**Hand-over after the visit: toy quadcopter with prop guards and a camera**

The customer moulds small plastic gears and housings and wants a flying toy of its own to fill its presses. Buyers are beginners who will fly it in living rooms and, on calm dry days, in the garden. Plan on 100,000 a year.

What they need:

- It ships ready built, guards on, in a carton with 360 x 360 x 115 mm inside.
- Flying weight 110 g, as for other toys of this class, plus 10 g to spare for whatever children hang on it. It must still climb when the battery is nearly flat.
- About 8 minutes in the air per charge. The battery comes out by hand for charging.
- It survives a flat landing from 0.1 m. Count on 30 N in all through whatever it stands on.
- Flying into a flat wall must not bring the blades against it.
- If a curtain or a finger stops a rotor, the power must cut itself off.
- The pilot must be able to tell nose from tail in poor light.
- A broken blade, guard or landing support is replaced at home with a small screwdriver.

What it must work with:

- Their 2.4 GHz handset.
- Their WiFi camera module, looking forward: board 27 x 15 x 0.8 mm, lens barrel 6.6 mm across, 3.5 g, 0.9 W at 3.7 V, on a three-core lead 1.5 mm thick.

Their limits: the tool room accepts no more than two side slides in a mould. The final line has hand presses and electric screwdrivers, and nobody on it solders. Circuit boards and electrical parts come in from outside.

Cost aim: 14 US dollars ex works, with battery and camera but without the handset.

# The design

**Lift from a cheap motor**

Weight decides everything else, so I start there. The target is 110 g. My first sum is 114 g for the frame with battery and motors, 4 x 2.7 g for the rotors and 9 g for door and camera: 134 g. I size the drives for 134 g, and 144 g with the spare load.

The carton sets the rotor size. Rotors 165 mm apart with 135 mm propellers leave 30 mm between the discs, and guards around them bring the craft to 324 mm. I could fill the 360 mm with 150 mm propellers. For the same lift, torque grows with diameter, so the loaded hover would take 98% of the motor's rating before I count the longer arms. I stay at 135 mm.

Each rotor carries 0.33 N at hover. Momentum theory gives 1.02 W for that disc. Small thin blades waste a good part, so I allow 1.8 W, which is 3.6 mN m at 4,750 rpm. That is an estimate to be tested.

The cost aim rules out brushless motors, which need a three-phase controller each. A coreless brushed motor of 8.5 x 20 mm is cheap and needs one transistor. Driving a 65 mm propeller directly would double the ideal power, which goes up as the diameter goes down, and would still ask 3.6 x 65/135 = 1.7 mN m of a motor rated at 0.83. I gear it.

The motor gives 0.64 mN m per ampere above 0.2 A idle. With 12 teeth driving 76, the ratio is 6.33, and at 85% efficiency the rated 1.5 A gives just under 4.5 mN m at the rotor, and I count on 4.4. The loaded hover needs 3.9. At 5:1 the rating would be 3.5, too little. At 8:1 the motor would want 4.0 V to reach 6,100 rpm, and the cell has 3.7. At the 2 A peak the four rotors lift about 225 g, since 134 x (6,100/4,750)² = 221. On a cell sagged to 3.2 V I expect 195 g.

The craft draws about 16.5 W. A 750 mAh cell holds 2.8 Wh, so it hovers 10 minutes to empty and about 8 with a fifth left in it. A 500 mAh cell would give little over 5.

**Keeping small teeth in mesh**

Module 0.3 puts the centres 13.2 mm apart, and teeth this small forgive little. If the shells located motor and rotor separately, two large thin mouldings would set the mesh. So one nylon carrier per arm holds the motor's sleeve and both bearing seats, with centres held to ±0.055 mm. The motor stands inboard of the rotor, pinion down, with a window in each side of its sleeve for cooling. The same drive serves all four corners; only the propellers are handed, because diagonal pairs turn the same way.

At peak torque the tooth force is 6.1/11.4 = 0.54 N, or 0.57 N square to the tooth's flank, which is little for an acetal wheel 1.6 mm wide. A blocked rotor brings (8.2 - 0.2) x 0.64/1.8 = 2.8 N, plus the armature's momentum; whether the teeth stand that is to be tested. The bearings need more thought. The wheel hangs below them, so the lower one carries 0.57 x 16.55/10.3 = 0.92 N. On a 1.5 mm shaft in a bearing 1.5 mm long that is 0.41 MPa at 0.48 m/s, or 0.20 MPa m/s. Running the shaft in the bare nylon would save eight parts, but dry nylon takes about half that. I use oiled sintered bronze bushes.

The shaft is hardened stainless steel, ground to 1.5 mm. Its ends seat on the floors of blind bores in the wheel and in the propeller's adapter, so a hand press driven home leaves 0.5 mm of end float without a gauge. A loose steel sleeve spaces the adapter from the upper bush.

**A body that is also the arms**

Separate arms bolted to a hub would make small, easy mouldings, but they add joints where the bending is greatest. I make body, arms and pods as two ABS shells that meet in a flat seam 75 mm above the floor. Eight screws from below close them into hollow arms.

At this volume moulding pays, and it sets the wall. The upper shell fills from the middle of its crown, and the pod's nose is 134 mm away. At 0.9 mm the flow path is 148 times the wall; at 0.7 mm it would be 191, which I don't trust in ABS. I take 0.9 mm and accept the weight. No mould needs more than two slides: the lower shell has one for each hinge lug, the carrier one for each window.

The guards are polypropylene, which bends before it breaks. Each runs 250 degrees round its rotor, on four spokes, to within 8 mm of its neighbours. Rims of 85 degrees on two spokes would save 8 g in all, but would let a chair leg or a child's face in between two guards and onto a blade. Toward the body the rims stay open, so that a small screwdriver still reaches the propeller's screw; on the line, a 100 mm bit passes over the rim, tilted by 3 degrees. The rims lie just under the blades and reach 12 mm beyond the tips. One screw through the guard's yoke also clamps the pod.

The legs are polypropylene channels, each with a peg and one screw. Their feet stand 82 mm from the centre and keep the camera 40 mm off the floor. Another 15 mm for long grass would make the craft 116 mm high and miss the carton.

**Battery, leads and lamps**

The cell, 42 x 25 x 9 mm, lies in a belly bay near the centre of gravity. Its door hinges at the rear on a steel pin and latches at the front with a rocker, and the camera clips under it. In the hard landing I count on 8 N on the door. The latch's hook is placed so that this load tips it further in.

The flight board, 45 x 45 mm, sits above the bay. Nobody on the line solders, so motors and lamps arrive with plugged leads. This also lets a motor be changed. In each arm, slotted forks pinch the leads below the seam, where the closing shell can't catch them. The battery's pigtail comes soldered to the board, long enough to be plugged outside the bay. A wire aerial with 31 mm above the board, a quarter wave at 2.4 GHz, bends over under the crown. Orange lamps at the front and blue ones at the rear show the heading.

A blocked motor would draw 3.7/0.45 = 8.2 A through a 2 A plug. The controller watches a shunt and is to cut all four motors within 0.2 s. An 8 A fuse is there for short circuits; it is too slow to replace this cut.

**From bench to box**

Bushes go into the carrier, then wheel and shaft, sleeve and adapter, then the motor with its pinion. Lamps are glued into their lenses, which snap into the lower shell, and the four drives and the board are screwed in and plugged. The upper shell closes over them. Guards, propellers, battery, door, legs and camera follow. At home, one screw frees a propeller, a guard or a leg.

**Against the brief**

- Carton: met, 324 x 324 x 101 mm.
- Weight 110 g: missed, about 134 g by estimate. The 0.9 mm shells and the long guard rims cost this. A smaller cell would miss the 8 minutes, so I ask the buyer: will 134 g do?
- 10 g to spare, and climb on a low cell: to be tested. I calculate 195 g of lift at 3.2 V against 144 g. That takes about 1.7 A a motor, or 6.9 A together, so it lasts only for a burst of 3 s. After that the rated 6 A leave 164 g, which is 20 g to climb with.
- 8 minutes: to be tested; about 8 calculated at hover without the spare load, with nothing in hand. Hover power grows with weight to the power 1.5, so the long rims cost a ninth minute, and the spare 10 g would leave about 8 x (134/144)^1.5 = 7. If the buyer wants 8 with that load, shells or rims must get lighter.
- Battery out by hand: met in layout, since latch and plug need no tool; the finger force on the latch is to be tested.
- Landing at 30 N: to be tested. Each leg takes 7.5 N if all four touch, and I estimate that the slender shanks yield from 14 N. A landing on one leg will bend it, and it is a spare part.
- Flat wall: met in geometry, with 12 mm between blade tip and wall; how far the spokes give is to be tested. Between two guards the rims' ends leave 165 - 2 x 79.6 x cos 10° = 8 mm, so a chair leg or a child's face meets a rim first. A thin stick can still get in, as can a finger from above or below, and whether a nose can bend in over the rim is to be tested. This hazard stays open until blades and gaps are checked against the toy safety standard where it is sold.
- Power cut: to be tested. Full throttle is to draw 8.3 A, just above the fuse's rating, so it is for bursts only. A full cell can drive more than that, and a blown fuse drops the craft, so the controller caps the motors at 8 A together and ends each burst after 3 s, a first setting to be proved in flight. Then it holds them to their rated 6 A, which still lifts 134 x 4.4/3.6 = 164 g. The cut is to compare current with throttle, so that the cap can't hide a blocked rotor.
- Nose and tail in poor light: met by the lamp colours from below and the side; the distance is to be tested. From straight above the arms hide the lenses; if pilots lose them there, the upper shell needs lamps too.
- Repairs with a small screwdriver: met.
- Handset: 2.4 GHz receiver fitted; the link is to be tested.
- Camera module: met in layout. It looks forward and has its place. The case's rear corners have a 4 mm radius, which is 2.85 mm inside at the board's height. The board's sharp corners lie 2.5 mm from the centre of that curve, so about 0.35 mm is free; at 5 mm radius they might just touch. The side ribs leave only 7.6 - 7.5 = 0.1 mm each, so I need the board's width tolerance from the customer.
- Dry weather: met. The vented body keeps no rain out.
- Two slides, no soldering on the line: met. Gluing the lamps isn't among the line's listed means; unless the customer can add it, they must come in glued.
- 100,000 a year: moulding suits it; line time is to be tested.
- 14 dollars: not costed; the parts list has to be priced before release. Brushed motors, one drive for all corners and moulded structure serve it.

Two more things to watch. Damp and heat stretch the nylon carrier, and at the wide end of its tolerance each pair of teeth barely takes over before the last lets go, so a carrier at that limit must first run warm and damp. The carrier's bearing tower should rock at about 139 Hz when warm and damp, above the rotor's 102 Hz; that needs measuring. Two blades also shake it twice a turn, which meets 139 Hz at 4,170 rpm, just under hover; if it rocks there, its gussets must grow until it clears 203 Hz, twice the top speed, since a little more stiffness would only move the trouble to hover, at 158 Hz.

Next:

1. Weigh the first moulded guards, since the flight time has nothing in hand. Release waits for this.
2. Program the throttle limit and the power cut, fly it and block a rotor. Release waits for this too.
3. Get the buyer's answer on the weight. Release waits for this as well.
4. Price the parts list, and check blades and gaps against the toy safety standard. Release waits for both.

design.py (build123d, millimetres) builds the pieces and their assembly, and ends with product, the parts list, where each made piece names the folder of its shop programs. Its other words: bodies: what moves as one, the first standing still; joins: how the copies of a body hold; joints: a tree, each at 0 in the pose drawn; after: joints that move first; holds_by: the pair that keeps a setting, or hand, or load; lifted: off the floor for this move; stops: copies that meet at the end of a range; couples: gears, screws, belts and cables; followers: pushed along until they touch; cables: drawn only; order: each copy with the way it comes from, and how far; show: about six seconds of the product at work; comes_out: pulls right out; limbs: a latch, tab or flap that bends as part of its piece; yearly: how many are made in a year; spec: the ratings, loads, sizes and flows of such a product; drives: what moves each axis; tools: tool points with their payload; balances: it walks, flies, swims or balances; tolerances: datums, sizes and fits that matter, by piece. Part 1 of 2:

FILE: design.py
"""Toy camera quadcopter, 32 cm over its guards. The nose points to -x."""

import math
from functools import cache
from itertools import accumulate, pairwise

from build123d import *


# Layout. In an arm's frame x runs outward from the craft's centre, in a pod's frame from the rotor's axis; z is the height over the floor.
ROTOR_SPACING = 165
ARM = ROTOR_SPACING / math.sqrt(2)
CORNERS = ("front left", "front right", "rear right", "rear left")
ARM_ANGLES = (225, 135, 45, 315)
BLADE_ANGLES = (130, 45, 145, 38)
HANDS = (-1, 1, -1, 1)  # 1 turns anticlockwise, seen from above
DRAFT = 1
SLOPE = math.tan(math.radians(DRAFT))
BUSH_GRIP, SHAFT_GRIP, PINION_GRIP = 0.08, 0.06, 0.06  # interference of the press fits in plastic, at the middle of each bore's band
HUB_BAND, SEAT_BAND, BUSH_OVERSIZE = 0.031, 0.036, 0.03  # plus or minus on a hub's bore and on a bush's seat, and how far a bush may lie over its size
PLAY = 0.1

# Tapping screws; the legs take a stouter one
SCREW_D, PILOT_D, CLEAR_D, WELL_D, BOSS_D = 1.4, 1.1, 1.6, 3, 3
LEG_SCREW_D, LEG_SCREW_L, LEG_PILOT_D, LEG_CLEAR_D, LEG_PILOT_L, LEG_BOSS_D = 1.7, 7, 1.35, 1.9, 5.7, 3.5

# Skin
WALL = 0.9
SEAM, POD_TOP = 75, 82
BELLY, POD_KEEL = 61.5, 68
WAIST = 35
FLANK_ARC, FLANK_LEAN = 60, 0.12  # each flank is this much of an ellipse, from the seam to its crease, and leans in for draft
# Stations from the waist to the pod's nose: x, y on the seam, on the upper crease and on the lower crease
STATIONS = [
    ([WAIST / math.sqrt(2)] * 2, (19.5, 19.5), (20.3, 20.3)),
    ((32, 19.8), (28, 13.8), (28.5, 14.5)),
    ((42, 16.8), (40, 9.8), (40, 10)),
    ((55, 14.6), (54, 7.2), (54, 7.5)),
    ((70, 12.2), (70, 5.2), (70, 6)),
    ((84, 10.2), (84, 4.2), (84, 5)),
    ((94, 9.4), (94, 4.2), (94, 4.8)),
    ((101, 10.6), (102, 6.6), (102, 6.8)),
    ((108, 13.7), (109, 10.8), (109, 10)),
    ((116.5, 14.9), (117, 12.4), (116.5, 11.5)),
    ((124.5, 12.7), (124, 10.6), (123, 9.8)),
    ((130.6, 7), (129.8, 6), (128, 5.5)),
    ((133.6, 0), (132.6, 0), (130.5, 0)),
]
CROWN = [(0, 92.8), (13, 92.3), (25.4, 90.9)]  # radius, height
BACK = [(26, 90.3), (40, 88.4), (60, 85.6), (83, 83), (102, POD_TOP), (145, POD_TOP)]
KEEL, KEEL_BEND = [(0, BELLY), (48, BELLY), (88, POD_KEEL), (145, POD_KEEL)], 40
DECK_TOP, DECK_NOSE, DECK_HALF, DECK_TAIL, DECK_CORNER = 84.7, 11.4, 8, -9, 3
COLLAR_D, COLLAR_BORE, COLLAR_TOP = 9, 6.5, 85.6
COWL = [(78, -17, 14.5, 8.4, 2), (82.5, -15.6, 10.2, 7.2, 2.1), (87.5, -14.2, 7.3, 6.2, 2.4), (92.8, -13.5, 5.6, 5.5, 2.8)]
COWL_FRONT, SLIT_X, SLIT_Y, SLIT_W, DECK_NOTCH_X = -10.2, -14.8, 4.8, 1.2, -4.5
CUP_R, CUP_FLOOR, CUP_EDGE, LOBE_R = 13.2, 65.9, 1.1, 3.9
LOBE_FLOOR, LOBE_TIP_R = 63.4, 2.2  # room for the end of the motor's shaft
GRILLE_RINGS, GRILLE_BAR = [(2, 6), (7.2, 11.2)], 1.3
VENT_X, VENT_Y, VENT_PITCH, VENT_COUNT, VENT_SIZE, VENT_SLANT, VENT_SWEEP = 53.5, 11.2, 3.4, 4, (3.8, 1.4), 8, 9

# Inside the shells
SHELL_SCREWS = (52, 84.5)
TUBE_D, TUBE_FLOOR, SPIGOT = 4.5, 1.2, 0.9
NOSE_SCREW, NOSE_BOSS_D, NOSE_BOSS_TOP = 13.9, 3, 76.5
RIB, TAB_H, TAB_STATIONS = 0.9, 1.6, (2, 6)
FORK_Y, FORK_SLOT, FORK_PRONG, FORK_FLOOR, FORK_DEPTH, WIRE_D = 3.2, 1.1, 1.2, 2.2, 3, 0.6  # each slot pinches a pair of 30 AWG leads
LEDGE_Y = 12.1

# Battery bay, door and latch
BAY_FRONT, BAY_REAR, BAY_HALF, BAY_MOUTH, BAY_ROOF, BAY_WALL = -24, 26, 13.5, 54.5, 65.8, 1.15
BAY_WINDOWS, BAY_NOTCH_Z, PLUG_WINDOW, PLUG_WINDOW_HALF = [(-21.5, -9.5), (-6, 7), (10.5, 18)], 63, (17, 25.9), 11
CELL, CELL_SEAT, CELL_RIBS, CELL_PLAY = (42, 25, 9), 43.5, (-7.7, 8.7), 0.2  # pouch cell 902540 at its largest
CELL_X = BAY_FRONT + CELL_SEAT / 2
RAMP_Y, RAMP_TOP, RAMP_RUN = 11.7, 63.5, 5.5  # the shoulders behind the cell
DOOR_T, DOOR_RIB_W, DOOR_RIB_H, DOOR_KEEL_H, DOOR_RIBS = 1, 0.95, 1.8, 2.8, (6.2, 9)
DOOR_FLANGE_X, DOOR_FLANGE_H, DOOR_VENTS, DOOR_VENT_HALF = 2, 2.2, [(-12.5, 2.5), (9, 17.5)], 4.9
DOOR_GAP = 0.25  # the door shuts this much further, so that its hook always drops in
DOOR_TOP = BAY_MOUTH - DOOR_GAP
DOOR_UNDER = DOOR_TOP - DOOR_T
HINGE_X, KNUCKLE_R, KNUCKLE_HALF, KNUCKLE_W, HEEL, LUG_T, HINGE_GRIP = 29.4, 2.15, 10.1, 4.5, 3.5, 2.6, 0.02
HINGE_PIN_D, HINGE_PIN_L = 1.5, 25.5
HINGE_Z = BAY_MOUTH + KNUCKLE_R
LATCH_X, LATCH_T, LATCH_HALF, LATCH_BEND = BAY_FRONT - BAY_WALL - 0.3, 1.3, 5.2, 6.5  # the inner face of the latch's arm
CATCH_Z, CATCH, CATCH_HALF, CATCH_H, BARB_H = BAY_ROOF + WALL, 1.1, 2.5, 3, 1.6  # the hook's square face rests on the bay's roof
STRAP_L, STRAP_W, PRESS_TAB_DROP, PRESS_TAB_LEAN, LATCH_SLOT = 3, 2.5, 4, 2.2, (4.9, 8.4)
PRESS_TAB_HALF = DOOR_RIBS[0] + (DOOR_RIB_W + PLAY) / 2  # the tab's cheeks lie in line with the door's inner ribs
STOP_X, STOP_GAP, STOP_TIP, STOP_ROOT = BAY_FRONT + 0.5, 0.5, 1.9, 3.2  # the posts that end the latch's travel

# Gears: one spur stage
MODULE, PINION_TEETH, GEAR_TEETH, PRESSURE_ANGLE = 0.3, 12, 76, 20
PINION_SHIFT, GEAR_SHIFT = 0.3, -0.15  # the wheel is cut full, since damp and the motor's heat stretch the nylon carrier's centres
CENTRES_BAND = 0.055  # plus or minus, from the bushes' seats to the motor's
PINION_THINNING, GEAR_THINNING, DEDENDUM = 0.03, 0.06, 1.4  # the mesh still runs in a dry carrier whose centres are at their shortest
MOTOR_X = -MODULE * (PINION_TEETH + GEAR_TEETH) / 2
GEAR_Z, GEAR_W, GEAR_RIM_R, GEAR_WEB, GEAR_HUB_D, GEAR_FLOOR = 67.5, 1.6, 10.1, 0.8, 3.6, 0.8
GEAR_HOLE_R, GEAR_HOLE_D, GEAR_HOLES = 6.5, 5.5, 6
PINION_Z, PINION_W = 66.6, 2.5

# Coreless motor 8520
MOTOR_D, MOTOR_L, MOTOR_SHAFT_D, MOTOR_SHAFT_L, MOTOR_Z, MOTOR_NOSE_D, MOTOR_NOSE_H = 8.5, 20, 1, 5, 69.7, 2.2, 0.5
MOTOR_KNURLS, MOTOR_GRIP = 8, 0.2  # grooves in the shaft's end, and the crush of the carrier's ribs on the can

# Carrier and rotor shaft
CARRIER_Z, CARRIER_T, RING_R, RING_W, TOWER_D, TOWER_BORE = 73.8, 1.2, 13, 1, 5.7, 3.2
HOLSTER_D, HOLSTER_TOP, HOLSTER_LIP, HOLSTER_MOUTH, WINDOW_W, WINDOW_Z = 10.1, 82.5, 0.6, 6, 4.2, (75.8, 81)
TAIL_SCREW, TAIL_W, WEB = -25.2, 4, 0.8
SHAFT_D, SHAFT_L, SHAFT_Z, SHAFT_CHAMFER, KNURL_L = 1.5, 25.5, GEAR_Z + GEAR_FLOOR, 0.2, 4.5
# The shaft's ends seat on the floors of the blind bores in gear and adapter, so its length sets the end float.
# Shaft, sleeve, both bores and the tower stray by 0.35 together, and damp swells the tower by 0.07.
BUSH_D, BUSH_L, BUSH_PLAY, END_FLOAT = 4, 1.5, 0.04, 0.5
SLEEVE_D, SLEEVE_WALL, SLEEVE_L = 2.6, 0.5, 3
SLEEVE_Z = COLLAR_TOP + END_FLOAT / 2
ADAPTER_Z = SLEEVE_Z + SLEEVE_L
ADAPTER_D, ADAPTER_FLAT, ADAPTER_TOP, FLANGE_D, FLANGE_H = 3.9, 1.5, 97.5, 5.4, 1.3

# Propeller
PROP_D, PROP_Z = 135, 100.4
BLADE_EDGE = [(-PROP_D / 2, 6.4), (-6, 5.5), (6, 5.5), (14.5, 11.3), (PROP_D / 2, 6.4)]  # one long edge: it leads on one blade and trails on the other
BLADE_ROOT_ANGLE, BLADE_TIP_ANGLE, BLADE_CAMBER, BLADE_BLEND = 20, 11, 0.05, 9
BLADE_ROOT_T, BLADE_TIP_T, BLADE_CORNER = 0.9, 0.8, 2.5
AEROFOIL = [(0, 0.75), (0.1, 0.96), (0.3, 1), (0.5, 0.98), (0.7, 0.97), (0.9, 0.92), (1, 0.5)]  # shares of chord and thickness: full enough to fill, then bevelled to the tail
BLADE_STEP, BLADE_STEPS = 2.8, 25
HUB_D, HUB_Z = 6.2, ADAPTER_Z + FLANGE_H
CROSS_Z, CROSS_SEAT, SOCKET_TOP = 95.5, 2.9, PROP_Z - 0.6

# Guard
GUARD_R, GUARD_ARC = 78.5, 250
SPOKES = [((2.8, 9.5), 37), ((-0.7, 9.5), 111)]  # root on the yoke and angle at the rim, for one side
RIM_W, RIM_H, RIM_FOOT, RIM_Z = 2.2, 3.6, 0.8, 94.4
SPOKE_W, SPOKE_H, SPOKE_DROP, SPOKE_RISE, SPOKE_BEND = 2.3, 2.6, 2.5, 13, 20
YOKE_NOSE, YOKE_HALF, YOKE_END, YOKE_FLOOR = 17.8, 11.1, -3, 1.3
GUARD_Z = (POD_TOP + DECK_TOP) / 2

# Leg: height, x of its widest line, depth before and behind that line, half width
LEG = [(BELLY, 34.5, 11, 1, 4), (55, 41, 10, 1, 3.8), (48, 47.5, 8.8, 1, 3.5), (38, 56.4, 7, 1, 3.1), (27, 64.8, 5.2, 1.1, 2.7),
       (18, 71, 3.8, 1.5, 2.4), (12, 75.2, 2.9, 2, 2.3), (8.5, 77.7, 2.7, 2.5, 2.5), (5.5, 79.7, 3.5, 3.5, 3.5), (3, 81.2, 4.3, 4.3, 4.3),
       (1.2, 81.8, 4, 4, 4), (0, 82, 2.6, 2.6, 2.6)]
LEG_HEEL, LEG_HEEL_HALF = [(72, 11.4), (71.7, 12.4), (71.6, 15.5), (72.6, 15.5), (79.5, 6), (80, 1.8), (78.6, 1.8)], 2.2
LEG_WALL, LEG_GROOVE_HALF, LEG_SOLE, LEG_TAB, LEG_SCREW, PEG_X, PEG_D, PEG_H, KEEL_RIB_H = 0.9, 2.65, 1.8, 1.9, 30.5, 40.5, 3, 3.5, 4
LEG_SHOE, LEG_SHOE_HALF = [(LEG_SCREW - 2.6, BELLY), (LEG[0][1] + 1.5, BELLY), (42.5, 54), (41, 54), (LEG_SCREW - 2.6, BELLY - LEG_TAB - 0.6)], 3.7

# Lamp lens, in a frame on the arm's keel
LENS_X, LENS_L, LENS_W, LENS_DEPTH, LENS_RIM, LENS_WALL, LENS_ROUND = 68, 19, 7, 2.2, 1.7, 0.8, 1.6
LENS_EAR, LENS_BLADE_T, LENS_BLADE_HALF = 1.6, 0.9, 3.4
LENS_CATCH_Z, LENS_HOOK_W, LENS_HOOK_T, LENS_BARB = 73.3, 2.6, 1.1, 0.45
LED_X, LED_D, LED_SEAT = -4, 3, 2.8  # 3 mm LED
KEEL_ANGLE = math.degrees(math.atan2(KEEL[2][1] - KEEL[1][1], KEEL[2][0] - KEEL[1][0]))

# Flight board, with its sockets: (x, y) in the craft's frame
BOARD_FRONT, BOARD_REAR, BOARD_HALF, BOARD_CORNER, BOARD_T, BOARD_Z = -18.5, 26.5, 22.5, 2, 0.8, 69.5
BOARD_SCREWS = [(x, y) for x in (-8.2, 12) for y in (-19.5, 19.5)]
BOARD_HOLE_D, AERIAL_AT, AERIAL_HOLE, AERIAL_TOP, AERIAL_ARM = 1.7, (-16.6, 0), 0.6, 89, 14
SOCKET_X, MOTOR_SOCKET_Y, LAMP_SOCKET_Y = (-14.5, -14.5, 21.5, 21.5), 13, 19.4
SIDES = (-1, 1, 1, -1)
PIGTAIL_AT, CAMERA_SOCKET_AT, SWITCH_AT = (22.6, 0), (2, 19.2), (2, -19.2)
RELIEF_HOLES, RELIEF_D = [(24.8, -9.8), (24.8, -7.8)], 1.3  # the pigtail is threaded through these, so that no pull reaches its solder
STOWED_AT, STOWED_BEND = (22.8, 0, 65.3), 4.2  # where the mated battery plugs lie, behind the cell, and the radius of their leads
# Connectors: poles, pitch, length, width, height, pin, hole, the plug's head, wire
MOTOR_LINK = (2, 2, 5.9, 4.5, 6, 0.6, 0.75, 1.8, WIRE_D)  # JST PH
LAMP_LINK = (2, 1.25, 4.25, 3.2, 4.2, 0.35, 0.5, 1.8, WIRE_D)  # Molex PicoBlade
CAMERA_LINK = (3, 1.25, 5.5, 3.2, 4.2, 0.35, 0.5, 8, 0.5)  # Molex PicoBlade, with a grip that stands out of the belly
BATTERY_LINK = (2, 2, 6, 4, 6, 1, 1.1, 6, 1.2)  # BT2.0, both halves on 24 AWG leads
SOCKET_WALL, SOCKET_FLOOR, PIN_L = 0.5, 1.2, 2.2
SWITCH_BODY, SWITCH_PITCH, SWITCH_HOLE, KNOB, KNOB_L, SWITCH_TRAVEL = (8.6, 4.3, 4.7), 2, 0.8, 2, 5, 2

# Camera
CAMERA_FRONT, CAMERA_REAR, CAMERA_HALF, CAMERA_FLOOR, CAMERA_SEAM, CAMERA_WALL = -21.5, 17.5, 10, 40, 45.5, 1.05
CAMERA_TOP = DOOR_UNDER - PLAY / 2
CAMERA_CORNERS, CAMERA_ROUND, CAMERA_SCREWS, CAMERA_WINDOWS, CAMERA_WINDOW_HALF = (8, 4), (2.5, 2), (-7, 12.5), [(-13.4, -9.4), (-4.5, 4)], 7
CAMERA_PINS = [(-16, 0, 3.2), (6, 2.5, 2)]  # x, y, diameter: unequal, and one off the centre line, so that the camera clips on one way only
CAMERA_RIBS, CAMERA_RIB_W, CAMERA_RIB_DEPTH, CAMERA_VENTS, CAMERA_VENT_SIZE, CAMERA_VENT_Y = (-13, 3), 1.1, 1.3, (-2.5, 0.5, 5.5, 8.5), (4.6, 1.5), 4.4
MODULE_BOARD, MODULE_X, MODULE_Z, HOLDER, BARREL_D, LEAD_X, LEAD_D = (27, 15, 0.8), 2, 42.8, 8, 6.6, 10, 1.5
HOOK_X, HOOK_W, HOOK_T, HOOK_Z, CLIP_LUG, CLIP_LUG_H = -2, 6, 1, CAMERA_SEAM - 0.15, 0.8, 1.4

ARMS = [Rot(0, 0, a) for a in ARM_ANGLES]
PODS = [arm * Pos(ARM, 0, 0) for arm in ARMS]
SHELL_SCREW_PLACES = [arm * Pos(x, 0, 0) for x in SHELL_SCREWS for arm in ARMS]
MOTOR_SOCKETS = [Location((x, s * MOTOR_SOCKET_Y, BOARD_Z + BOARD_T), (0, 0, -90 * s)) for x, s in zip(SOCKET_X, SIDES)]
LAMP_SOCKETS = [Location((x, s * LAMP_SOCKET_Y, BOARD_Z + BOARD_T)) for x, s in zip(SOCKET_X, SIDES)]
FLIP = Rot(180, 0, 0)
PIGTAIL = Location((*PIGTAIL_AT, BOARD_Z + BOARD_T), (0, 0, -90))
BATTERY_SOCKET = Location(STOWED_AT, (90, 0, 0)) * Pos(0, 0, -BATTERY_LINK[4])
CAMERA_SOCKET = Pos(*CAMERA_SOCKET_AT, BOARD_Z) * FLIP
SWITCH = Pos(*SWITCH_AT, BOARD_Z) * FLIP
ON_BASE = (Align.CENTER, Align.CENTER, Align.MIN)


# Features that many pieces share

def turned(points):
    """A solid turned about z from its (radius, height) corners."""
    with BuildPart() as body:
        with BuildSketch(Plane.XZ):
            Polygon(*points, align=None)
        revolve(axis=Axis.Z)
    return body.part


def pin(d, tip, root, slope=SLOPE):
    """A drafted boss or hole along z: d across at the height tip, wider toward the height root."""
    return turned([(0, tip), (d / 2, tip), (d / 2 + slope * abs(root - tip), root), (0, root)])


def bore(d, floor, mouth, lead=0.3):
    """A straight seat along z, with a lead-in at its mouth."""
    back = math.copysign(lead, floor - mouth)
    return turned([(0, floor), (d / 2, floor), (d / 2, mouth + back), (d / 2 + lead * 0.6, mouth), (0, mouth)])


def wedge_between(first, second, corner=0):
    """A loft between two level rectangles, each (x0, x1, y0, y1, z)."""
    with BuildPart() as body:
        for x0, x1, y0, y1, z in (first, second):
            with BuildSketch(Plane.XY.offset(z)):
                with Locations(((x0 + x1) / 2, (y0 + y1) / 2)):
                    RectangleRounded(x1 - x0, y1 - y0, corner) if corner else Rectangle(x1 - x0, y1 - y0)
        loft(ruled=True)
    return body.part


def block(x0, x1, y0, y1, tip, root, corner=0, slope=SLOPE):
    """A drafted rib or pocket along z: of these sizes at the height tip, wider toward the height root."""
    more = slope * abs(root - tip)
    return wedge_between((x0, x1, y0, y1, tip), (x0 - more, x1 + more, y0 - more, y1 + more, root), corner)


def prism_y(points, y0, y1):
    """An (x, z) outline drawn out from y0 to y1."""
    return Solid.extrude(Face(Wire.make_polygon([(x, y0, z) for x, z in points])), (0, y1 - y0, 0))


def rod_y(d, x, z, y0, y1):
    return Solid.make_cylinder(d / 2, y1 - y0, Plane((x, y0, z), z_dir=(0, 1, 0)))


def at(places, *shapes):
    return [place * shape for place in places for shape in shapes]


def both_sides(shape):
    return [shape, shape.mirror(Plane.XZ)]


# The skin

def height(profile, r):
    (r0, z0), (r1, z1) = next((pair for pair in pairwise(profile) if r <= pair[1][0]), profile[-2:])
    return z0 + (z1 - z0) * (r - r0) / (r1 - r0)


def flank_point(station, side, angle):
    """A point of the upper (side 1) or lower (side -1) flank, at an angle along its ellipse."""
    rim, crease = Vector(*station[0]), Vector(*station[side])
    rise = math.sin(math.radians(angle)) / math.sin(math.radians(FLANK_ARC))
    run = (1 - math.cos(math.radians(angle))) / (1 - math.cos(math.radians(FLANK_ARC)))
    top = height(CROWN + BACK if side > 0 else KEEL, crease.length)
    return rim + (crease - rim) * (run + FLANK_LEAN * (rise - run)) + Vector(0, 0, SEAM + (top - SEAM) * rise)


def flank_ring(side, angle, depth, level=None):
    """Four curves, from nose to nose round the craft, at that angle of the flank and that depth under the skin."""
    points = [flank_point(s, side, angle) for s in STATIONS]
    before = [Vector(points[1].Y, points[1].X, points[1].Z), *points[:-1]]
    after = [*points[1:], Vector(points[-2].X, -points[-2].Y, points[-2].Z)]
    half = []
    for station, a, p, b in zip(STATIONS, before, points, after):
        up = flank_point(station, side, angle + 1) - p if angle else Vector(0, 0, side)
        p += ((b - p).normalized() + (p - a).normalized()).cross(up).normalized() * side * depth
        half.append(Vector(p.X, p.Y, level or p.Z))
    steps = [math.dist(a[0], b[0]) for a, b in pairwise(STATIONS)]
    edge = Edge.make_spline(half[::-1] + [Vector(p.Y, p.X, p.Z) for p in half[1:]], [Vector(0, 1, 0), Vector(-1, 0, 0)],
                            parameters=[0, *accumulate(steps[::-1] + steps)], scale=False)
    return [edge.rotate(Axis.Z, a) for a in ARM_ANGLES]


@cache
def skin(side, depth=0):
    """Body, arms and pods above (side 1) or below the seam: lofted flanks, closed by the turned back or keel."""
    angles = [FLANK_ARC * k / 5 for k in range(7)]
    rings = [flank_ring(side, angle, depth) for angle in angles]
    lid = flank_ring(side, angles[-1], depth, SEAM + side * 30)
    flanks = [face for edges in zip(*rings) for face in Shell.make_loft([Wire([e]) for e in edges]).faces()]
    flanks += [Face.make_surface_from_curves(a, b) for a, b in zip(rings[-1], lid)]
    with BuildPart() as body:
        with BuildSketch(Plane.XZ):
            with BuildLine():
                if side > 0:
                    crown, back = ([(r, z - depth) for r, z in line] for line in (CROWN, BACK))
                    ThreePointArc(*crown)
                    Line(crown[-1], back[0])
                    Spline(*back[:-1], tangents=[Vector(back[1]) - Vector(back[0]), (1, 0)])
                    Polyline(*back[-2:], (back[-1][0], BELLY), (0, BELLY), crown[0])
                else:
                    keel = [(r, z + depth) for r, z in KEEL]
                    FilletPolyline(*keel, radius=KEEL_BEND)
                    Polyline(keel[-1], (keel[-1][0], POD_TOP), (0, POD_TOP), keel[0])
            make_face()
        revolve(axis=Axis.Z)
        add(Solid(Shell([*flanks, Face(Wire(rings[0])), Face(Wire(lid))])).fix(), mode=Mode.INTERSECT)
    return body.part


def shield(nose, half, tail, corner):
    """The pointed outline of a pod's deck."""
    with BuildSketch() as outline:
        with BuildLine():
            flank = Polyline((tail, 0), (tail, half), (0, half))
            TangentArc(flank @ 1, (nose, 0), tangent=(1, 0))
            mirror(about=Plane.XZ)
        make_face()
        fillet(outline.vertices().sort_by(Axis.X)[-1], corner)
        fillet(outline.vertices().group_by(Axis.X)[0].filter_by(lambda v: abs(v.Y) > 1), half / 2)
    return outline.sketch


def oval(a, b, fullness):
    """An ellipse at a fullness of 2."""
    swell = lambda v: math.copysign(abs(round(v, 9)) ** (2 / fullness), v)
    turns = [math.radians(angle) for angle in range(0, 360, 45)]
    return Face(Wire([Edge.make_spline([(a * swell(math.cos(t)), b * swell(math.sin(t))) for t in turns], periodic=True, parameters=range(len(turns) + 1))]))


@cache
def cowl(depth=0):
    """The hood over a motor and the deck round its rotor's shaft, at a depth under the skin."""
    deck = [Plane.XY.offset(z) * shield(DECK_NOSE - inset, DECK_HALF - inset, DECK_TAIL + inset, DECK_CORNER - inset) for z, inset in ((POD_TOP - 2, depth), (DECK_TOP - depth, depth + PLAY))]
    with BuildPart() as hood:
        for z, x, a, b, fullness in COWL:
            with BuildSketch(Plane.XY.offset(z - depth)):
                with Locations((x, 0)):
                    add(oval(a - depth, b - depth, fullness))
        loft()
        if not depth:
            fillet(hood.faces().sort_by(Axis.Z)[-1].edges(), 0.8)
        loft(deck, ruled=True)
    return hood.part


@cache
def cup(depth=0):
    """The round floor under a main gear, with a lobe under the pinion."""
    r, z, edge = CUP_R - depth, CUP_FLOOR + depth, CUP_EDGE - 0.6 * depth
    with BuildPart() as body:
        add(turned([(0, z), (r - edge - 0.2, z), (r - 0.2, z + edge), (r, CARRIER_Z), (0, CARRIER_Z)]))
        lobe, low = LOBE_R - depth, LOBE_FLOOR + depth
        add(Pos(MOTOR_X, 0, 0) * turned([(0, low), (LOBE_TIP_R - 0.6 * depth, low), (lobe, CUP_FLOOR - 0.4 + depth / 4), (lobe + 0.15, CARRIER_Z), (0, CARRIER_Z)]))
    return body.part


# Shells

def cowl_openings():
    """The open front of a cowl, the slit in each of its sides, and the notch in each side of the deck."""
    top = COWL[-1][0] + 1
    front = wedge_between((COWL_FRONT + 0.4, -COLLAR_D / 2 - 1, -9, 9, DECK_TOP + PLAY), (COWL_FRONT, -COLLAR_D / 2 - 1, -9, 9, top))
    slit = block(SLIT_X - SLIT_W / 2, SLIT_X + SLIT_W / 2, SLIT_Y + 0.3, 9, DECK_TOP + 0.5, top, slope=2 * SLOPE)
    notch = block(DECK_NOTCH_X - SLIT_W / 2, DECK_NOTCH_X + SLIT_W / 2, DECK_HALF - 1.8, 9, POD_TOP + 0.6, DECK_TOP + PLAY / 2, slope=2 * SLOPE)
    return [front, *both_sides(slit), *both_sides(notch)]


def vents(side):
    """Four slots in each upper (side 1) or lower flank of an arm."""
    with BuildPart() as slots:
        with BuildSketch(Plane.XY.offset(SEAM + 2)):
            with Locations(Location((VENT_X, VENT_Y), -VENT_SWEEP)):
                with GridLocations(VENT_PITCH, 0, VENT_COUNT, 1):
                    SlotOverall(VENT_SIZE[0] - 0.2, VENT_SIZE[1] - 0.2, rotation=90 + VENT_SLANT)
        extrude(amount=12, taper=-DRAFT)
        mirror(about=Plane.XZ)
    return [slot if side > 0 else slot.mirror(Plane.XY.offset(SEAM)) for slot in slots.solids()]


def upper_openings():
    return at(PODS, *cowl_openings()) + at(ARMS, *vents(1))


def make_upper_shell():
    high = CROWN[0][1]
    with BuildPart() as room:
        add(skin(1, WALL))
        add(at(PODS, cowl(WALL)))
        add(at(SHELL_SCREW_PLACES, pin(BOSS_D - PLAY, SEAM, high, SLOPE * 0.6)), mode=Mode.SUBTRACT)
        add(at(PODS, Pos(NOSE_SCREW, 0, 0) * pin(BOSS_D + 0.5, NOSE_BOSS_TOP, high)), mode=Mode.SUBTRACT)
        # Ribs that hold each carrier's ring down
        add(at(PODS, *both_sides(block(-RIB / 2, RIB / 2, LEDGE_Y - 0.5, CUP_R + 3, SEAM, POD_TOP))), mode=Mode.SUBTRACT)
    with BuildPart() as shell:
        add(skin(1))
        add(at(PODS, cowl(), pin(COLLAR_D, COLLAR_TOP, DECK_TOP - WALL / 2)))
        add(room.part, mode=Mode.SUBTRACT)
        add(upper_openings(), mode=Mode.SUBTRACT)
        add(at(PODS, pin(COLLAR_BORE, COLLAR_TOP + 1, POD_TOP), Pos(NOSE_SCREW, 0, 0) * pin(CLEAR_D, DECK_TOP, SEAM + 1, SLOPE / 2)), mode=Mode.SUBTRACT)
        add(at(SHELL_SCREW_PLACES, bore(PILOT_D, SEAM + 5.5, SEAM)), mode=Mode.SUBTRACT)
    return shell.part


def latch_slot():
    """The latch's hook rises through the belly here, along the bay's front wall."""
    wall, (length, width) = BAY_FRONT - BAY_WALL, LATCH_SLOT
    return wedge_between((wall - length, wall - 0.15, -width / 2, width / 2, BELLY - 0.5), (wall - length - PLAY, wall + 0.05, -width / 2 - PLAY, width / 2 + PLAY, CATCH_Z + 0.5))


def grille():
    """Two rings of slots under a main gear."""
    with BuildSketch() as slots:
        for inner, outer in GRILLE_RINGS[::-1]:
            Circle(outer)
            Circle(inner, mode=Mode.SUBTRACT)
        for angle in (0, 90):
            Rectangle(2 * CUP_R, GRILLE_BAR, rotation=angle, mode=Mode.SUBTRACT)
        with Locations((MOTOR_X, 0)):
            Circle(LOBE_R + 0.7, mode=Mode.SUBTRACT)
    return slots.sketch


def fork_floor(x):
    return height(KEEL, x) + FORK_FLOOR


def wire_forks(x):
    """A slotted fin on each side of a screw's tube holds the leads low in the arm, clear of the seam and of the screw."""
    floor, y0, y1 = fork_floor(x), FORK_Y - FORK_SLOT / 2, FORK_Y + FORK_SLOT / 2
    top = floor + FORK_DEPTH
    with BuildPart() as fork:
        add(block(x - RIB / 2, x + RIB / 2, -y1 - FORK_PRONG, y1 + FORK_PRONG, top, BELLY, slope=SLOPE * 0.6))
        with BuildSketch(Plane.YZ.offset(x)):
            Polygon((y0, floor), (y1, floor), (y1, top - 0.8), (y1 + 0.5, top), (y0 - PLAY, top), (y0, top - 0.8), align=None)
            mirror(about=Plane.YZ)
        extrude(amount=RIB, both=True, mode=Mode.SUBTRACT)
    return fork.part


def lower_rim_tabs():
    """Ribs on the lower shell's flanks, and the tabs on them that guide the upper shell's rim."""
    ribs, tabs = [], []
    for k in TAB_STATIONS:
        x, rim = STATIONS[k][0]
        edge = rim - WALL - 0.25
        ribs += both_sides(block(x - RIB / 2, x + RIB / 2, edge - 1.6, rim + 1, SEAM, BELLY, slope=SLOPE * 0.6))
        tabs += both_sides(wedge_between((x - RIB / 2, x + RIB / 2, edge - 1.6, edge, SEAM), (x - RIB / 2, x + RIB / 2, edge - 1.6, edge - 0.6, SEAM + TAB_H)))
    return ribs, tabs


def lens_hook_levels(y0, y1):
    """Root and catch of a hook beside a lens, as level rectangles from y0 to y1; each narrows toward the catch."""
    x0, x1 = LENS_X - LENS_HOOK_W / 2, LENS_X + LENS_HOOK_W / 2
    return (x0 - PLAY, x1 + PLAY, y0, y1, height(KEEL, LENS_X) + WALL / 2), (x0, x1, y0 - PLAY, y1 - 2 * PLAY, LENS_CATCH_Z)


def lens_hooks():
    """Two tall spring arms on the rim of a lens's opening, their barbs above it."""
    root, catch = lens_hook_levels(LENS_W / 2 + PLAY, LENS_W / 2 + 2 * PLAY + LENS_HOOK_T)
    x0, x1, y0, y1, z = catch
    barb = wedge_between((x0, x1, LENS_BLADE_HALF - LENS_BARB, y1, z), (x0 + PLAY, x1 - PLAY, y0 + PLAY, y1 - PLAY, z + BARB_H))
    return both_sides(wedge_between(root, catch).fuse(barb))


def cell_ribs():
    """Ribs guide the cell's sides. Two shoulders keep it out of its plugs' pocket, and slope out to the mouth to lead it in."""
    side, rear, wall, top = CELL[1] / 2 + CELL_PLAY, BAY_FRONT + CELL_SEAT, BAY_HALF + 0.4, BAY_ROOF + 0.2
    guides = [[(x - RIB / 2 - more, x + RIB / 2 + more, y, wall, z) for y, more, z in ((wall - PLAY, 0, BAY_MOUTH + 1), (side + PLAY, 0.05, BAY_MOUTH + 4), (side, 0.15, top))] for x in CELL_RIBS]
    shoulder = [(x, BAY_REAR + 0.5, RAMP_Y - RIB / 2 - more, RAMP_Y + RIB / 2 + more, z)
                for x, more, z in ((rear + RAMP_RUN, 0, BAY_MOUTH + 0.2), (rear + 0.05, 0.1, RAMP_TOP), (rear, 0.13, top))]
    return [twin for levels in (*guides, shoulder) for pair in pairwise(levels) for twin in both_sides(wedge_between(*pair))]


def hinge_holes():
    return both_sides(rod_y(HINGE_PIN_D - HINGE_GRIP, HINGE_X, HINGE_Z, KNUCKLE_HALF, KNUCKLE_HALF + LUG_T + 1))


def make_lower_shell():
    bay = (BAY_FRONT - BAY_WALL, BAY_REAR + BAY_WALL, -BAY_HALF - BAY_WALL, BAY_HALF + BAY_WALL)
    ribs, tabs = lower_rim_tabs()
    nose, tail, leg_screw, peg = Pos(NOSE_SCREW, 0, 0), Pos(TAIL_SCREW, 0, 0), Pos(LEG_SCREW, 0, 0), Pos(PEG_X, 0, 0)
    board = [Pos(x, y, 0) for x, y in BOARD_SCREWS]
    with BuildPart() as lug:
        add(block(BAY_REAR + 0.5, HINGE_X + KNUCKLE_R, KNUCKLE_HALF + 0.3, KNUCKLE_HALF + LUG_T, HINGE_Z - KNUCKLE_R, POD_KEEL))
        fillet(lug.edges().filter_by(Axis.Y).group_by(Axis.Z)[0].sort_by(Axis.X)[-1], KNUCKLE_R - PLAY)
    with BuildPart() as room:
        add(skin(-1, WALL))
        add(at(PODS, cup(WALL)))
        add(block(*bay, BAY_ROOF + WALL, BELLY, corner=1.5), mode=Mode.SUBTRACT)
        add(at(board, pin(BOSS_D, BOARD_Z, BELLY)) + at(PODS, tail * pin(BOSS_D, CARRIER_Z, BELLY)), mode=Mode.SUBTRACT)
        # A rib along the keel ties each leg's boss and socket to the first screw's tube
        add(at(ARMS, leg_screw * pin(LEG_BOSS_D, BELLY + LEG_PILOT_L + WALL, BELLY), peg * pin(PEG_D + 2, BELLY + PEG_H + 1.4, BELLY),
               block(LEG_SCREW, SHELL_SCREWS[0], -RIB / 2, RIB / 2, BELLY + KEEL_RIB_H, BELLY, slope=SLOPE * 0.6), *ribs), mode=Mode.SUBTRACT)
        add(at(ARMS, *[wire_forks(x) for x in SHELL_SCREWS]), mode=Mode.SUBTRACT)
        add(at(SHELL_SCREW_PLACES, pin(TUBE_D, SEAM + SPIGOT, BELLY, SLOPE * 0.6)), mode=Mode.SUBTRACT)
        # Ledges and nose boss, on which each carrier's ring sits
        add(at(PODS, nose * pin(NOSE_BOSS_D, NOSE_BOSS_TOP, CUP_FLOOR, SLOPE * 0.6), block(NOSE_SCREW, NOSE_SCREW + 4, -1.2, 1.2, CARRIER_Z, POD_KEEL),
               *both_sides(block(-RIB / 2, RIB / 2, LEDGE_Y, CUP_R + 3, CARRIER_Z, CUP_FLOOR, slope=SLOPE * 0.6))), mode=Mode.SUBTRACT)
    with BuildPart() as shell:
        add(skin(-1))
        add(at(PODS, cup()) + [block(*bay, BAY_MOUTH, BELLY + WALL / 2, corner=1.5)])
        add(both_sides(lug.part))
        add(room.part, mode=Mode.SUBTRACT)
        add(at(SHELL_SCREW_PLACES, pin(TUBE_D, SEAM + SPIGOT, SEAM, SLOPE * 0.6)) + at(PODS, nose * pin(NOSE_BOSS_D, NOSE_BOSS_TOP, SEAM, SLOPE * 0.6)) + at(ARMS, *tabs))
        # Battery bay, open to the board between its crossbars
        add([block(BAY_FRONT, BAY_REAR, -BAY_HALF, BAY_HALF, BAY_ROOF, BAY_MOUTH - 1, corner=0.5), latch_slot(), *hinge_holes()], mode=Mode.SUBTRACT)
        add(cell_ribs())
        add([block(x0, x1, -BAY_HALF - 2, BAY_HALF + 2, BAY_NOTCH_Z, BAY_ROOF + WALL + PLAY) for x0, x1 in BAY_WINDOWS], mode=Mode.SUBTRACT)
        add(block(*PLUG_WINDOW, -PLUG_WINDOW_HALF, PLUG_WINDOW_HALF, BAY_ROOF, BAY_ROOF + WALL + PLAY, corner=1, slope=0), mode=Mode.SUBTRACT)
        # Openings for the switch, the camera's plug, the lenses and the cooling air
        with BuildSketch(Plane.XY.offset(BELLY - 1)):
            with Locations(SWITCH_AT):
                RectangleRounded(KNOB + SWITCH_TRAVEL + 1.4, KNOB + 1.2, 0.4)
            with Locations(CAMERA_SOCKET_AT):
                RectangleRounded(CAMERA_LINK[2] + 4, CAMERA_LINK[3] + 2.6, 1)
            with Locations(*[arm * Pos(LENS_X - 0.1, 0, 0) for arm in ARMS]):
                SlotOverall(LENS_L + 0.3, LENS_W + 2 * PLAY)
            with Locations(*PODS):
                add(grille())
        extrude(amount=POD_KEEL - BELLY + 2, mode=Mode.SUBTRACT)
        add(at(ARMS, *vents(-1)), mode=Mode.SUBTRACT)
        add(at(ARMS, *lens_hooks()))
        # Screw wells, pilots and the legs' sockets
        add(at(SHELL_SCREW_PLACES, pin(WELL_D - 0.1, SEAM - TUBE_FLOOR, BELLY - 1, SLOPE * 0.6), pin(BOSS_D + PLAY / 2, SEAM, SEAM + SPIGOT, 0.1)), mode=Mode.SUBTRACT)
        add(at(SHELL_SCREW_PLACES, pin(CLEAR_D, SEAM + 1, SEAM - 2, 0)) + at(board, bore(PILOT_D, BOARD_Z - 4.4, BOARD_Z))
            + at(PODS, nose * bore(PILOT_D, NOSE_BOSS_TOP - 6.5, NOSE_BOSS_TOP), tail * bore(PILOT_D, CARRIER_Z - 4.3, CARRIER_Z))
            + at(ARMS, leg_screw * bore(LEG_PILOT_D, BELLY + LEG_PILOT_L, BELLY), peg * pin(PEG_D + PLAY, BELLY + PEG_H + 0.4, BELLY - 1)), mode=Mode.SUBTRACT)
    return shell.part


# The drives

def tooth_outline(teeth, shift, thinning):
    """An involute spur gear's outline, with a tooth on +x."""
    pressure = math.radians(PRESSURE_ANGLE)
    pitch = MODULE * teeth / 2
    base, tip, root = pitch * math.cos(pressure), pitch + MODULE * (1 + shift), pitch - MODULE * (DEDENDUM - shift)
    low = max(base, root)
    involute = lambda a: math.tan(a) - a
    half = lambda r: (math.pi / 2 + 2 * shift * math.tan(pressure) - thinning / MODULE) / teeth + involute(pressure) - involute(math.acos(base / max(r, base)))
    point = lambda r, k, side: Vector(r, 0).rotate(Axis.Z, 360 * k / teeth + side * math.degrees(half(r)))
    edges = []
    for k in range(teeth):
        for side in (-1, 1):
            edges.append(Edge.make_three_point_arc(*[point(r, k, side) for r in (low, (low + tip) / 2, tip)]))
            if root < low:
                edges.append(Edge.make_line(point(root, k, side), point(low, k, side)))
        edges += [Edge.make_line(point(tip, k, -1), point(tip, k, 1)), Edge.make_line(point(root, k, 1), point(root, k + 1, -1))]
    return Face(Wire(edges))


def make_main_gear():
    hub_top = CARRIER_Z - END_FLOAT / 2 - GEAR_Z
    recess = (GEAR_W - GEAR_WEB) / 2
    with BuildPart() as gear:
        extrude(tooth_outline(GEAR_TEETH, GEAR_SHIFT, GEAR_THINNING), GEAR_W, dir=(0, 0, 1))
        add([pin(2 * GEAR_RIM_R - 0.4, recess, 0, 0.4), pin(2 * GEAR_RIM_R - 0.4, GEAR_W - recess, GEAR_W, 0.4)], mode=Mode.SUBTRACT)
        add([pin(GEAR_HUB_D, hub_top, GEAR_W / 2), pin(GEAR_HUB_D, 0, GEAR_W / 2)])
        with PolarLocations(GEAR_HOLE_R, GEAR_HOLES):
            Hole(GEAR_HOLE_D / 2)
        add(bore(SHAFT_D - SHAFT_GRIP, GEAR_FLOOR, hub_top), mode=Mode.SUBTRACT)
    return gear.part


def make_pinion():
    with BuildPart() as pinion:
        extrude(tooth_outline(PINION_TEETH, PINION_SHIFT, PINION_THINNING), PINION_W, dir=(0, 0, 1))
        add(bore(MOTOR_SHAFT_D - PINION_GRIP, 0, PINION_W), mode=Mode.SUBTRACT)
    return pinion.part


def holster_bore():
    """The room for a motor: drafted, with four straight ribs that grip the can."""
    with BuildPart() as room:
        add(pin(MOTOR_D + 0.2, MOTOR_Z, HOLSTER_TOP, SLOPE * 0.6))
        with PolarLocations((MOTOR_D - MOTOR_GRIP) / 2, 4, start_angle=45):
            add(wedge_between((0, 1, -0.4, 0.4, MOTOR_Z), (0, 1, -0.25, 0.25, HOLSTER_TOP - 1)), mode=Mode.SUBTRACT)
    return Pos(MOTOR_X, 0, 0) * room.part


def holster_window(reach=HOLSTER_D):
    """The can sheds its heat through one of these on each side."""
    return block(MOTOR_X - WINDOW_W / 2, MOTOR_X + WINDOW_W / 2, -reach, -MOTOR_D / 4, *WINDOW_Z, slope=0)


def gear_room():
    """The lip under the motor stops short of the main gear."""
    return pin(MODULE * GEAR_TEETH + 2, MOTOR_Z + PLAY, POD_KEEL)


def make_motor_carrier():
    top, motor = CARRIER_Z + CARRIER_T, Pos(MOTOR_X, 0, 0)
    with BuildPart() as carrier:
        with BuildSketch(Plane.XY.offset(CARRIER_Z)):
            Circle(RING_R)
            Circle(RING_R - RING_W, mode=Mode.SUBTRACT)
            Rectangle(RING_W, 2 * RING_R - RING_W)
            with Locations((RING_R / 2, 0)):
                Rectangle(RING_R, RING_W)
            with Locations((RING_R - 1.2, 0)):
                RectangleRounded(4, NOSE_BOSS_D + 2.4, 0.8)
            with Locations((NOSE_SCREW, 0)):
                Circle(NOSE_BOSS_D / 2 + PLAY, mode=Mode.SUBTRACT)
            with Locations(((TAIL_SCREW + MOTOR_X) / 2, 0)):
                SlotCenterToCenter(MOTOR_X - TAIL_SCREW, TAIL_W)
            with Locations((TAIL_SCREW, 0)):
                Circle(CLEAR_D / 2, mode=Mode.SUBTRACT)
        extrude(amount=CARRIER_T)
        add([pin(TOWER_D, COLLAR_TOP, CARRIER_Z, SLOPE * 0.6), motor * pin(HOLSTER_D, HOLSTER_TOP, CARRIER_Z, SLOPE * 0.6)])
        add(motor * pin(HOLSTER_D, MOTOR_Z - HOLSTER_LIP, CARRIER_Z, SLOPE * 0.6 * (HOLSTER_TOP - CARRIER_Z) / (CARRIER_Z - MOTOR_Z + HOLSTER_LIP)))
        # Web to the tower, and gussets on the tail and on the three spokes; those at the sides keep the tower from rocking with the rotor
        gusset = wedge_between((0, RING_R - 3, -WEB / 2, WEB / 2, top), (0, TOWER_D / 2, -WEB / 2 + 0.1, WEB / 2 - 0.1, top + 5))
        add([block(MOTOR_X, 0, -WEB / 2, WEB / 2, POD_TOP - 1, CARRIER_Z, slope=SLOPE * 0.6),
             wedge_between((TAIL_SCREW + 2, MOTOR_X, -WEB / 2, WEB / 2, top), (MOTOR_X - HOLSTER_D / 2, MOTOR_X, -WEB / 2 + 0.1, WEB / 2 - 0.1, top + 3)),
             *at([Rot(0, 0, angle) for angle in (-90, 0, 90)], gusset)])
        add([holster_bore(), *both_sides(holster_window())], mode=Mode.SUBTRACT)
        add(gear_room(), mode=Mode.SUBTRACT)
        add([motor * pin(HOLSTER_MOUTH, MOTOR_Z, POD_KEEL), pin(TOWER_BORE, CARRIER_Z, COLLAR_TOP, SLOPE * 0.6)], mode=Mode.SUBTRACT)
        add([bore(BUSH_D - BUSH_GRIP, CARRIER_Z + BUSH_L, CARRIER_Z), bore(BUSH_D - BUSH_GRIP, COLLAR_TOP - BUSH_L, COLLAR_TOP)], mode=Mode.SUBTRACT)
    return carrier.part


def make_bush():
    with BuildPart() as bush:
        Cylinder(BUSH_D / 2, BUSH_L, align=ON_BASE)
        Hole((SHAFT_D + BUSH_PLAY) / 2)
    return bush.part


def make_rotor_shaft():
    """Knurled over KNURL_L at each end, hardened, then ground all along, so that the knurls pass the bushes."""
    with BuildPart() as shaft:
        Cylinder(SHAFT_D / 2, SHAFT_L, align=ON_BASE)
        chamfer(shaft.edges().filter_by(GeomType.CIRCLE), SHAFT_CHAMFER)
    return shaft.part


def make_shaft_sleeve():
    with BuildPart() as sleeve:
        Cylinder(SLEEVE_D / 2, SLEEVE_L, align=ON_BASE)
        Hole(SLEEVE_D / 2 - SLEEVE_WALL)
    return sleeve.part


def flatted_post(more, top):
    """The adapter's post, or with play added the propeller's seat on it."""
    with BuildPart() as post:
        with BuildSketch(Plane.XY.offset(HUB_Z)):
            Circle(ADAPTER_D / 2 + more)
            split(bisect_by=Plane.YZ.offset(ADAPTER_FLAT + more), keep=Keep.BOTTOM)
        extrude(amount=top - HUB_Z, taper=DRAFT * 0.6)
    return post.part


def adapter_cross_hole():
    return rod_y(PILOT_D, 0, CROSS_Z, -ADAPTER_D, ADAPTER_D)


def make_propeller_adapter():
    with BuildPart() as adapter:
        add(flatted_post(0, ADAPTER_TOP))
        chamfer(adapter.faces().sort_by(Axis.Z)[-1].edges(), 0.3)
        add(pin(FLANGE_D, HUB_Z, ADAPTER_Z))
        add([bore(SHAFT_D - SHAFT_GRIP, SHAFT_Z + SHAFT_L, ADAPTER_Z), adapter_cross_hole()], mode=Mode.SUBTRACT)
    return adapter.part


def blade_edge(x):
    """How far one long edge lies from the blade's axis, with its corners rounded."""
    near = [(height(BLADE_EDGE, x + step * BLADE_STEP / 2), 3 - abs(step)) for step in range(-2, 3)]
    return sum(y * weight for y, weight in near) / sum(weight for _, weight in near)


def blade_line(x, hand):
    """The middle line across a propeller at x, from its edge on the -y side, with the thickness at each point.
    The leading edges run level with the hub; pitch, camber and the thin tail grow from nothing there."""
    grown, span = math.tanh((x / BLADE_BLEND) ** 2), abs(x) / (PROP_D / 2)
    nose, tail = blade_edge(-abs(x)), -blade_edge(abs(x))
    pitch = math.tan(math.radians(BLADE_ROOT_ANGLE + (BLADE_TIP_ANGLE - BLADE_ROOT_ANGLE) * span))
    thick, chord, ahead = BLADE_ROOT_T + (BLADE_TIP_T - BLADE_ROOT_T) * span, nose - tail, hand if x >= 0 else -hand
    line = [(Vector(x, ahead * (nose - chord * u), PROP_Z + grown * chord * u * (4 * BLADE_CAMBER * (1 - u) - pitch)), thick * (grown * t + (1 - grown) * max(t, twin)))
            for (u, t), (_, twin) in zip(AEROFOIL, AEROFOIL[::-1])]
    return line[::-ahead]


def blade_section(x, hand):
    """An aerofoil with a round nose and a thin, rounded tail."""
    line = blade_line(x, hand)
    ends = [line[0][0], line[-1][0]]
    for end, inner in ((0, 1), (-1, -2)):
        point, t = line[end]
        line[end] = (point + (line[inner][0] - point).normalized() * 0.4 * t, t)
    top, under = ([p + Vector(0, 0, s * t / 2) for p, t in line] for s in (1, -1))
    shares = [u for u, _ in AEROFOIL]
    return Face(Wire([Edge.make_spline(top, parameters=shares), Edge.make_three_point_arc(top[-1], ends[1], under[-1]),
                      Edge.make_spline(under[::-1], parameters=shares), Edge.make_three_point_arc(under[0], ends[0], top[0])]))


def hub_cross_hole(reach=HUB_D):
    """The cross screw's hole and its spot face."""
    return rod_y(CLEAR_D, 0, CROSS_Z, 0, CROSS_SEAT).fuse(rod_y(WELL_D, 0, CROSS_Z, CROSS_SEAT, reach))


def propeller(hand):
    with BuildPart() as prop:
        loft([blade_section(BLADE_STEP * k, hand) for k in range(-BLADE_STEPS, BLADE_STEPS + 1)])
        # The tips, with round corners
        with BuildSketch(Plane.XY.offset(PROP_Z)) as plan:
            tip, half = BLADE_EDGE[-1][0], BLADE_EDGE[-1][1] - 0.5
            Polygon(*[(s * x, s * y) for s in (1, -1) for x, y in ((tip - 20, -half - 7), (tip, -half), (tip, half), (tip - 20, half + 7))], align=None)
            fillet(plan.vertices(), BLADE_CORNER)
        extrude(amount=PROP_Z - HUB_Z, both=True, mode=Mode.INTERSECT)
        add(pin(HUB_D, HUB_Z, PROP_Z))
        add([flatted_post(PLAY / 2, SOCKET_TOP), hub_cross_hole()], mode=Mode.SUBTRACT)
        add(pin(ADAPTER_D - 0.2, HUB_Z + 0.5, HUB_Z, 0.8), mode=Mode.SUBTRACT)
    return prop.part


def make_propeller_cw():
    return propeller(-1)


def make_propeller_ccw():
    return propeller(1)


# Guards, legs and lenses

def spoke_line(foot, angle):
    """The middle line of a guard's spoke: outward from the yoke, then bent up to the rim."""
    root = Vector(*foot, GUARD_Z)
    end = Vector(GUARD_R - 0.1, 0, RIM_Z + RIM_W / 2 - 0.2).rotate(Axis.Z, angle)
    way = Vector(end.X - root.X, end.Y - root.Y).normalized()
    return FilletPolyline(root, Vector(end.X, end.Y, GUARD_Z - SPOKE_DROP) - way * SPOKE_RISE, end, radius=SPOKE_BEND).wire()


def make_guard():
    lines = [spoke_line(*spoke) for spoke in SPOKES]
    with BuildPart() as guard:
        for line in lines:
            with BuildSketch(Plane(line @ 0, x_dir=(line % 0).cross(Vector(0, 0, 1)), z_dir=line % 0)):
                Ellipse(SPOKE_W / 2, SPOKE_H / 2)
            sweep(path=line)
        mirror(about=Plane.XZ)
        # The yoke lies round the pod's deck
        with BuildSketch(Plane.XY.offset(POD_TOP)) as yoke:
            add(shield(YOKE_NOSE, YOKE_HALF, 2 * DECK_TAIL, DECK_CORNER + 1))
            add(shield(DECK_NOSE + PLAY, DECK_HALF + PLAY / 2, DECK_TAIL, DECK_CORNER), mode=Mode.SUBTRACT)
            split(bisect_by=Plane.YZ.offset(YOKE_END))
            fillet(yoke.vertices().group_by(Axis.X)[0], 1)
        extrude(amount=DECK_TOP - POD_TOP)
        with Locations((NOSE_SCREW, 0, DECK_TOP)):
            CounterBoreHole(CLEAR_D / 2, WELL_D / 2, DECK_TOP - POD_TOP - YOKE_FLOOR)
        with BuildSketch(Plane.XZ.rotated((0, 0, -GUARD_ARC / 2))) as rim:
            with Locations((GUARD_R, RIM_Z - RIM_FOOT)):
                Trapezoid(RIM_W + PLAY, RIM_H, 87, align=(Align.CENTER, Align.MIN))
            fillet(rim.vertices(), RIM_FOOT)
        revolve(axis=Axis.Z, revolution_arc=GUARD_ARC)
    return guard.part

def leg_section(z, x, front, back, half):
    """Two half ellipses that meet at the widest line, with draft."""
    k = math.sqrt(0.5)
    arcs = [Edge.make_spline([(x, -s * half, z), (x + s * d * k, -s * half * k, z), (x + s * d, 0, z), (x + s * d * k, s * half * k, z), (x, s * half, z)],
                             [(s * d * 0.75, s * d * 0.04, 0), (-s * d * 0.75, s * d * 0.04, 0)], parameters=range(5), scale=False) for s, d in ((1, front), (-1, back))]
    return Face(Wire(arcs))


def leg_channel(more=0):
    """The groove in a leg's inner side, from under its top plate to the foot."""
    rows = [LEG[0], *LEG[1:7], (LEG[10][0], LEG[10][1], *LEG[6][2:])]
    sections = []
    for z, x, front, back, half in rows:
        w, tip = min(half - LEG_WALL, LEG_GROOVE_HALF) + more, x + front - LEG_WALL - 0.1 * front + more
        nose = Edge.make_spline([(x, -w, z), (tip, 0, z), (x, w, z)], [(tip - x, 0.05 * (tip - x), 0), (x - tip, 0.05 * (tip - x), 0)], parameters=[0, 1.6, 3.2], scale=False)
        sections.append(Face(Wire([nose, *Wire.make_polygon([(x, w, z), (x - 14, w + 0.25, z), (x - 14, -w - 0.25, z), (x, -w, z)], close=False).edges()])))
    with BuildPart() as groove:
        loft(sections)
        roof, floor = BELLY - LEG_TAB + more, LEG_SOLE - more
        add(prism_y([(0, roof + SLOPE * LEG_SCREW), (ARM, roof - SLOPE * (ARM - LEG_SCREW)), (ARM, floor + SLOPE * (ARM - LEG[9][1])), (0, floor - SLOPE * LEG[9][1])], -BAY_HALF, BAY_HALF), mode=Mode.INTERSECT)
    return groove.part


def leg_spur(profile, half):
    """An (x, z) outline on a leg's inner side, which narrows inward for draft."""
    x0, x1 = min(x for x, _ in profile) - 1, max(x for x, _ in profile) + 1
    narrow = half - 0.6 * SLOPE * (x1 - x0)
    with BuildPart() as spur:
        with BuildSketch():
            Polygon((x0, -narrow), (x1, -half), (x1, half), (x0, narrow), align=None)
        extrude(amount=SEAM)
        add(prism_y(profile, -2 * half, 2 * half), mode=Mode.INTERSECT)
    return spur.part


def leg_screw_hole(top=BELLY):
    return Pos(LEG_SCREW, 0, 0) * pin(LEG_CLEAR_D, BELLY - LEG_TAB - PLAY, top, 0)


def make_leg():
    with BuildPart() as leg:
        loft([leg_section(*row) for row in LEG])
        add(leg_spur(LEG_HEEL, LEG_HEEL_HALF))
        # The shoe carries the channel's walls on past the screw, which sits in a closed eye between them
        add(leg_spur(LEG_SHOE, LEG_SHOE_HALF))
        add(leg_screw_hole(), mode=Mode.SUBTRACT)
        add(leg_channel(), mode=Mode.SUBTRACT)
        fall = BELLY - 0.6 * SLOPE * PEG_X
        add(prism_y([(0, fall), (PEG_X, BELLY), (2 * PEG_X, fall), (2 * PEG_X, SEAM), (0, SEAM)], -BAY_HALF, BAY_HALF), mode=Mode.SUBTRACT)
        with Locations((PEG_X, 0, BELLY - 0.5)):
            Cylinder(PEG_D / 2, PEG_H + 0.5, align=ON_BASE)
        chamfer(leg.faces().sort_by(Axis.Z)[-1].edges(), 0.4)
    return leg.part


def make_lamp_lens():
    floor = LENS_WALL - LENS_DEPTH
    top = Vector(0, 0, LENS_CATCH_Z - 2 * PLAY - height(KEEL, LENS_X)).rotate(Axis.Y, KEEL_ANGLE)
    x0, x1 = top.X - LENS_BLADE_T / 2, top.X + LENS_BLADE_T / 2
    with BuildPart() as lens:
        with BuildSketch(Plane.XY.offset(LENS_RIM)):
            SlotOverall(LENS_L + PLAY, LENS_W + PLAY)
        extrude(amount=-LENS_RIM - LENS_DEPTH, taper=DRAFT)
        fillet(lens.faces().sort_by(Axis.Z)[0].edges(), LENS_ROUND)
        with BuildSketch(Plane.XY.offset(LENS_RIM)):
            RectangleRounded(LENS_L + 2 * LENS_EAR, LENS_W / 2, 0.8)
        extrude(amount=WALL - LENS_RIM)
        with BuildSketch(Plane.XY.offset(LENS_RIM)):
            SlotOverall(LENS_L - 2 * LENS_WALL, LENS_W - 2 * LENS_WALL)
        extrude(amount=floor - LENS_RIM, taper=DRAFT, mode=Mode.SUBTRACT)
        fillet(lens.faces().filter_by(Plane.XY).sort_by(Axis.Z)[1].edges(), LENS_ROUND - LENS_WALL)
        # A blade across the lens, whose level top the shell's hooks catch
        add([block(x0, x1, -LENS_BLADE_HALF, LENS_BLADE_HALF, top.Z + 0.5, WALL, slope=SLOPE * 0.6),
             block(x0 - 0.1, x1 + 0.1, LENS_WALL - LENS_W / 2 - 0.2, LENS_W / 2 - LENS_WALL + 0.2, WALL, floor - 0.2)])
        split(bisect_by=Plane(top, z_dir=top), keep=Keep.BOTTOM)
        add(Pos(LED_X, 0, 0) * pin(LENS_W - 1.3, LED_SEAT, floor - 0.2))
        add(Pos(LED_X, 0, 0) * bore(LED_D + PLAY, floor, LED_SEAT), mode=Mode.SUBTRACT)
    return lens.part


# Door and camera

def door_hinge_holes():
    return both_sides(rod_y(HINGE_PIN_D + 0.25, HINGE_X, HINGE_Z, KNUCKLE_HALF - KNUCKLE_W, KNUCKLE_HALF + 1))


def hook_windows():
    """The door is open above each camera hook's barb."""
    return both_sides(block(HOOK_X - HOOK_W / 2 - 0.2, HOOK_X + HOOK_W / 2 + 0.2, CAMERA_HALF - 0.2, CAMERA_HALF + CLIP_LUG + PLAY + 0.1, DOOR_UNDER, DOOR_TOP, slope=0))


def latch_levels():
    """The latch as level rectangles: the press tab's tip and root, the arm's root and neck, the hook's square face, its land, and the top of its ramp."""
    back, neck, point = LATCH_X - LATCH_T, LATCH_X - 0.15, BAY_FRONT - BAY_WALL + CATCH
    rows = [(back - PRESS_TAB_LEAN, LATCH_X - PRESS_TAB_LEAN - PLAY, PRESS_TAB_HALF - PLAY / 2, DOOR_UNDER - PRESS_TAB_DROP), (back, LATCH_X, PRESS_TAB_HALF, DOOR_UNDER),
            (back, LATCH_X, LATCH_HALF, DOOR_UNDER), (back + 0.15, neck, CATCH_HALF, CATCH_Z), (back + 0.15, point, CATCH_HALF, CATCH_Z), (back + 0.16, point - 0.01, CATCH_HALF - 0.01, CATCH_Z + 0.4),
            (back + 0.2, neck - 0.3, CATCH_HALF - PLAY, CATCH_Z + CATCH_H)]
    return [(x0, x1, -half, half, z) for x0, x1, half, z in rows]
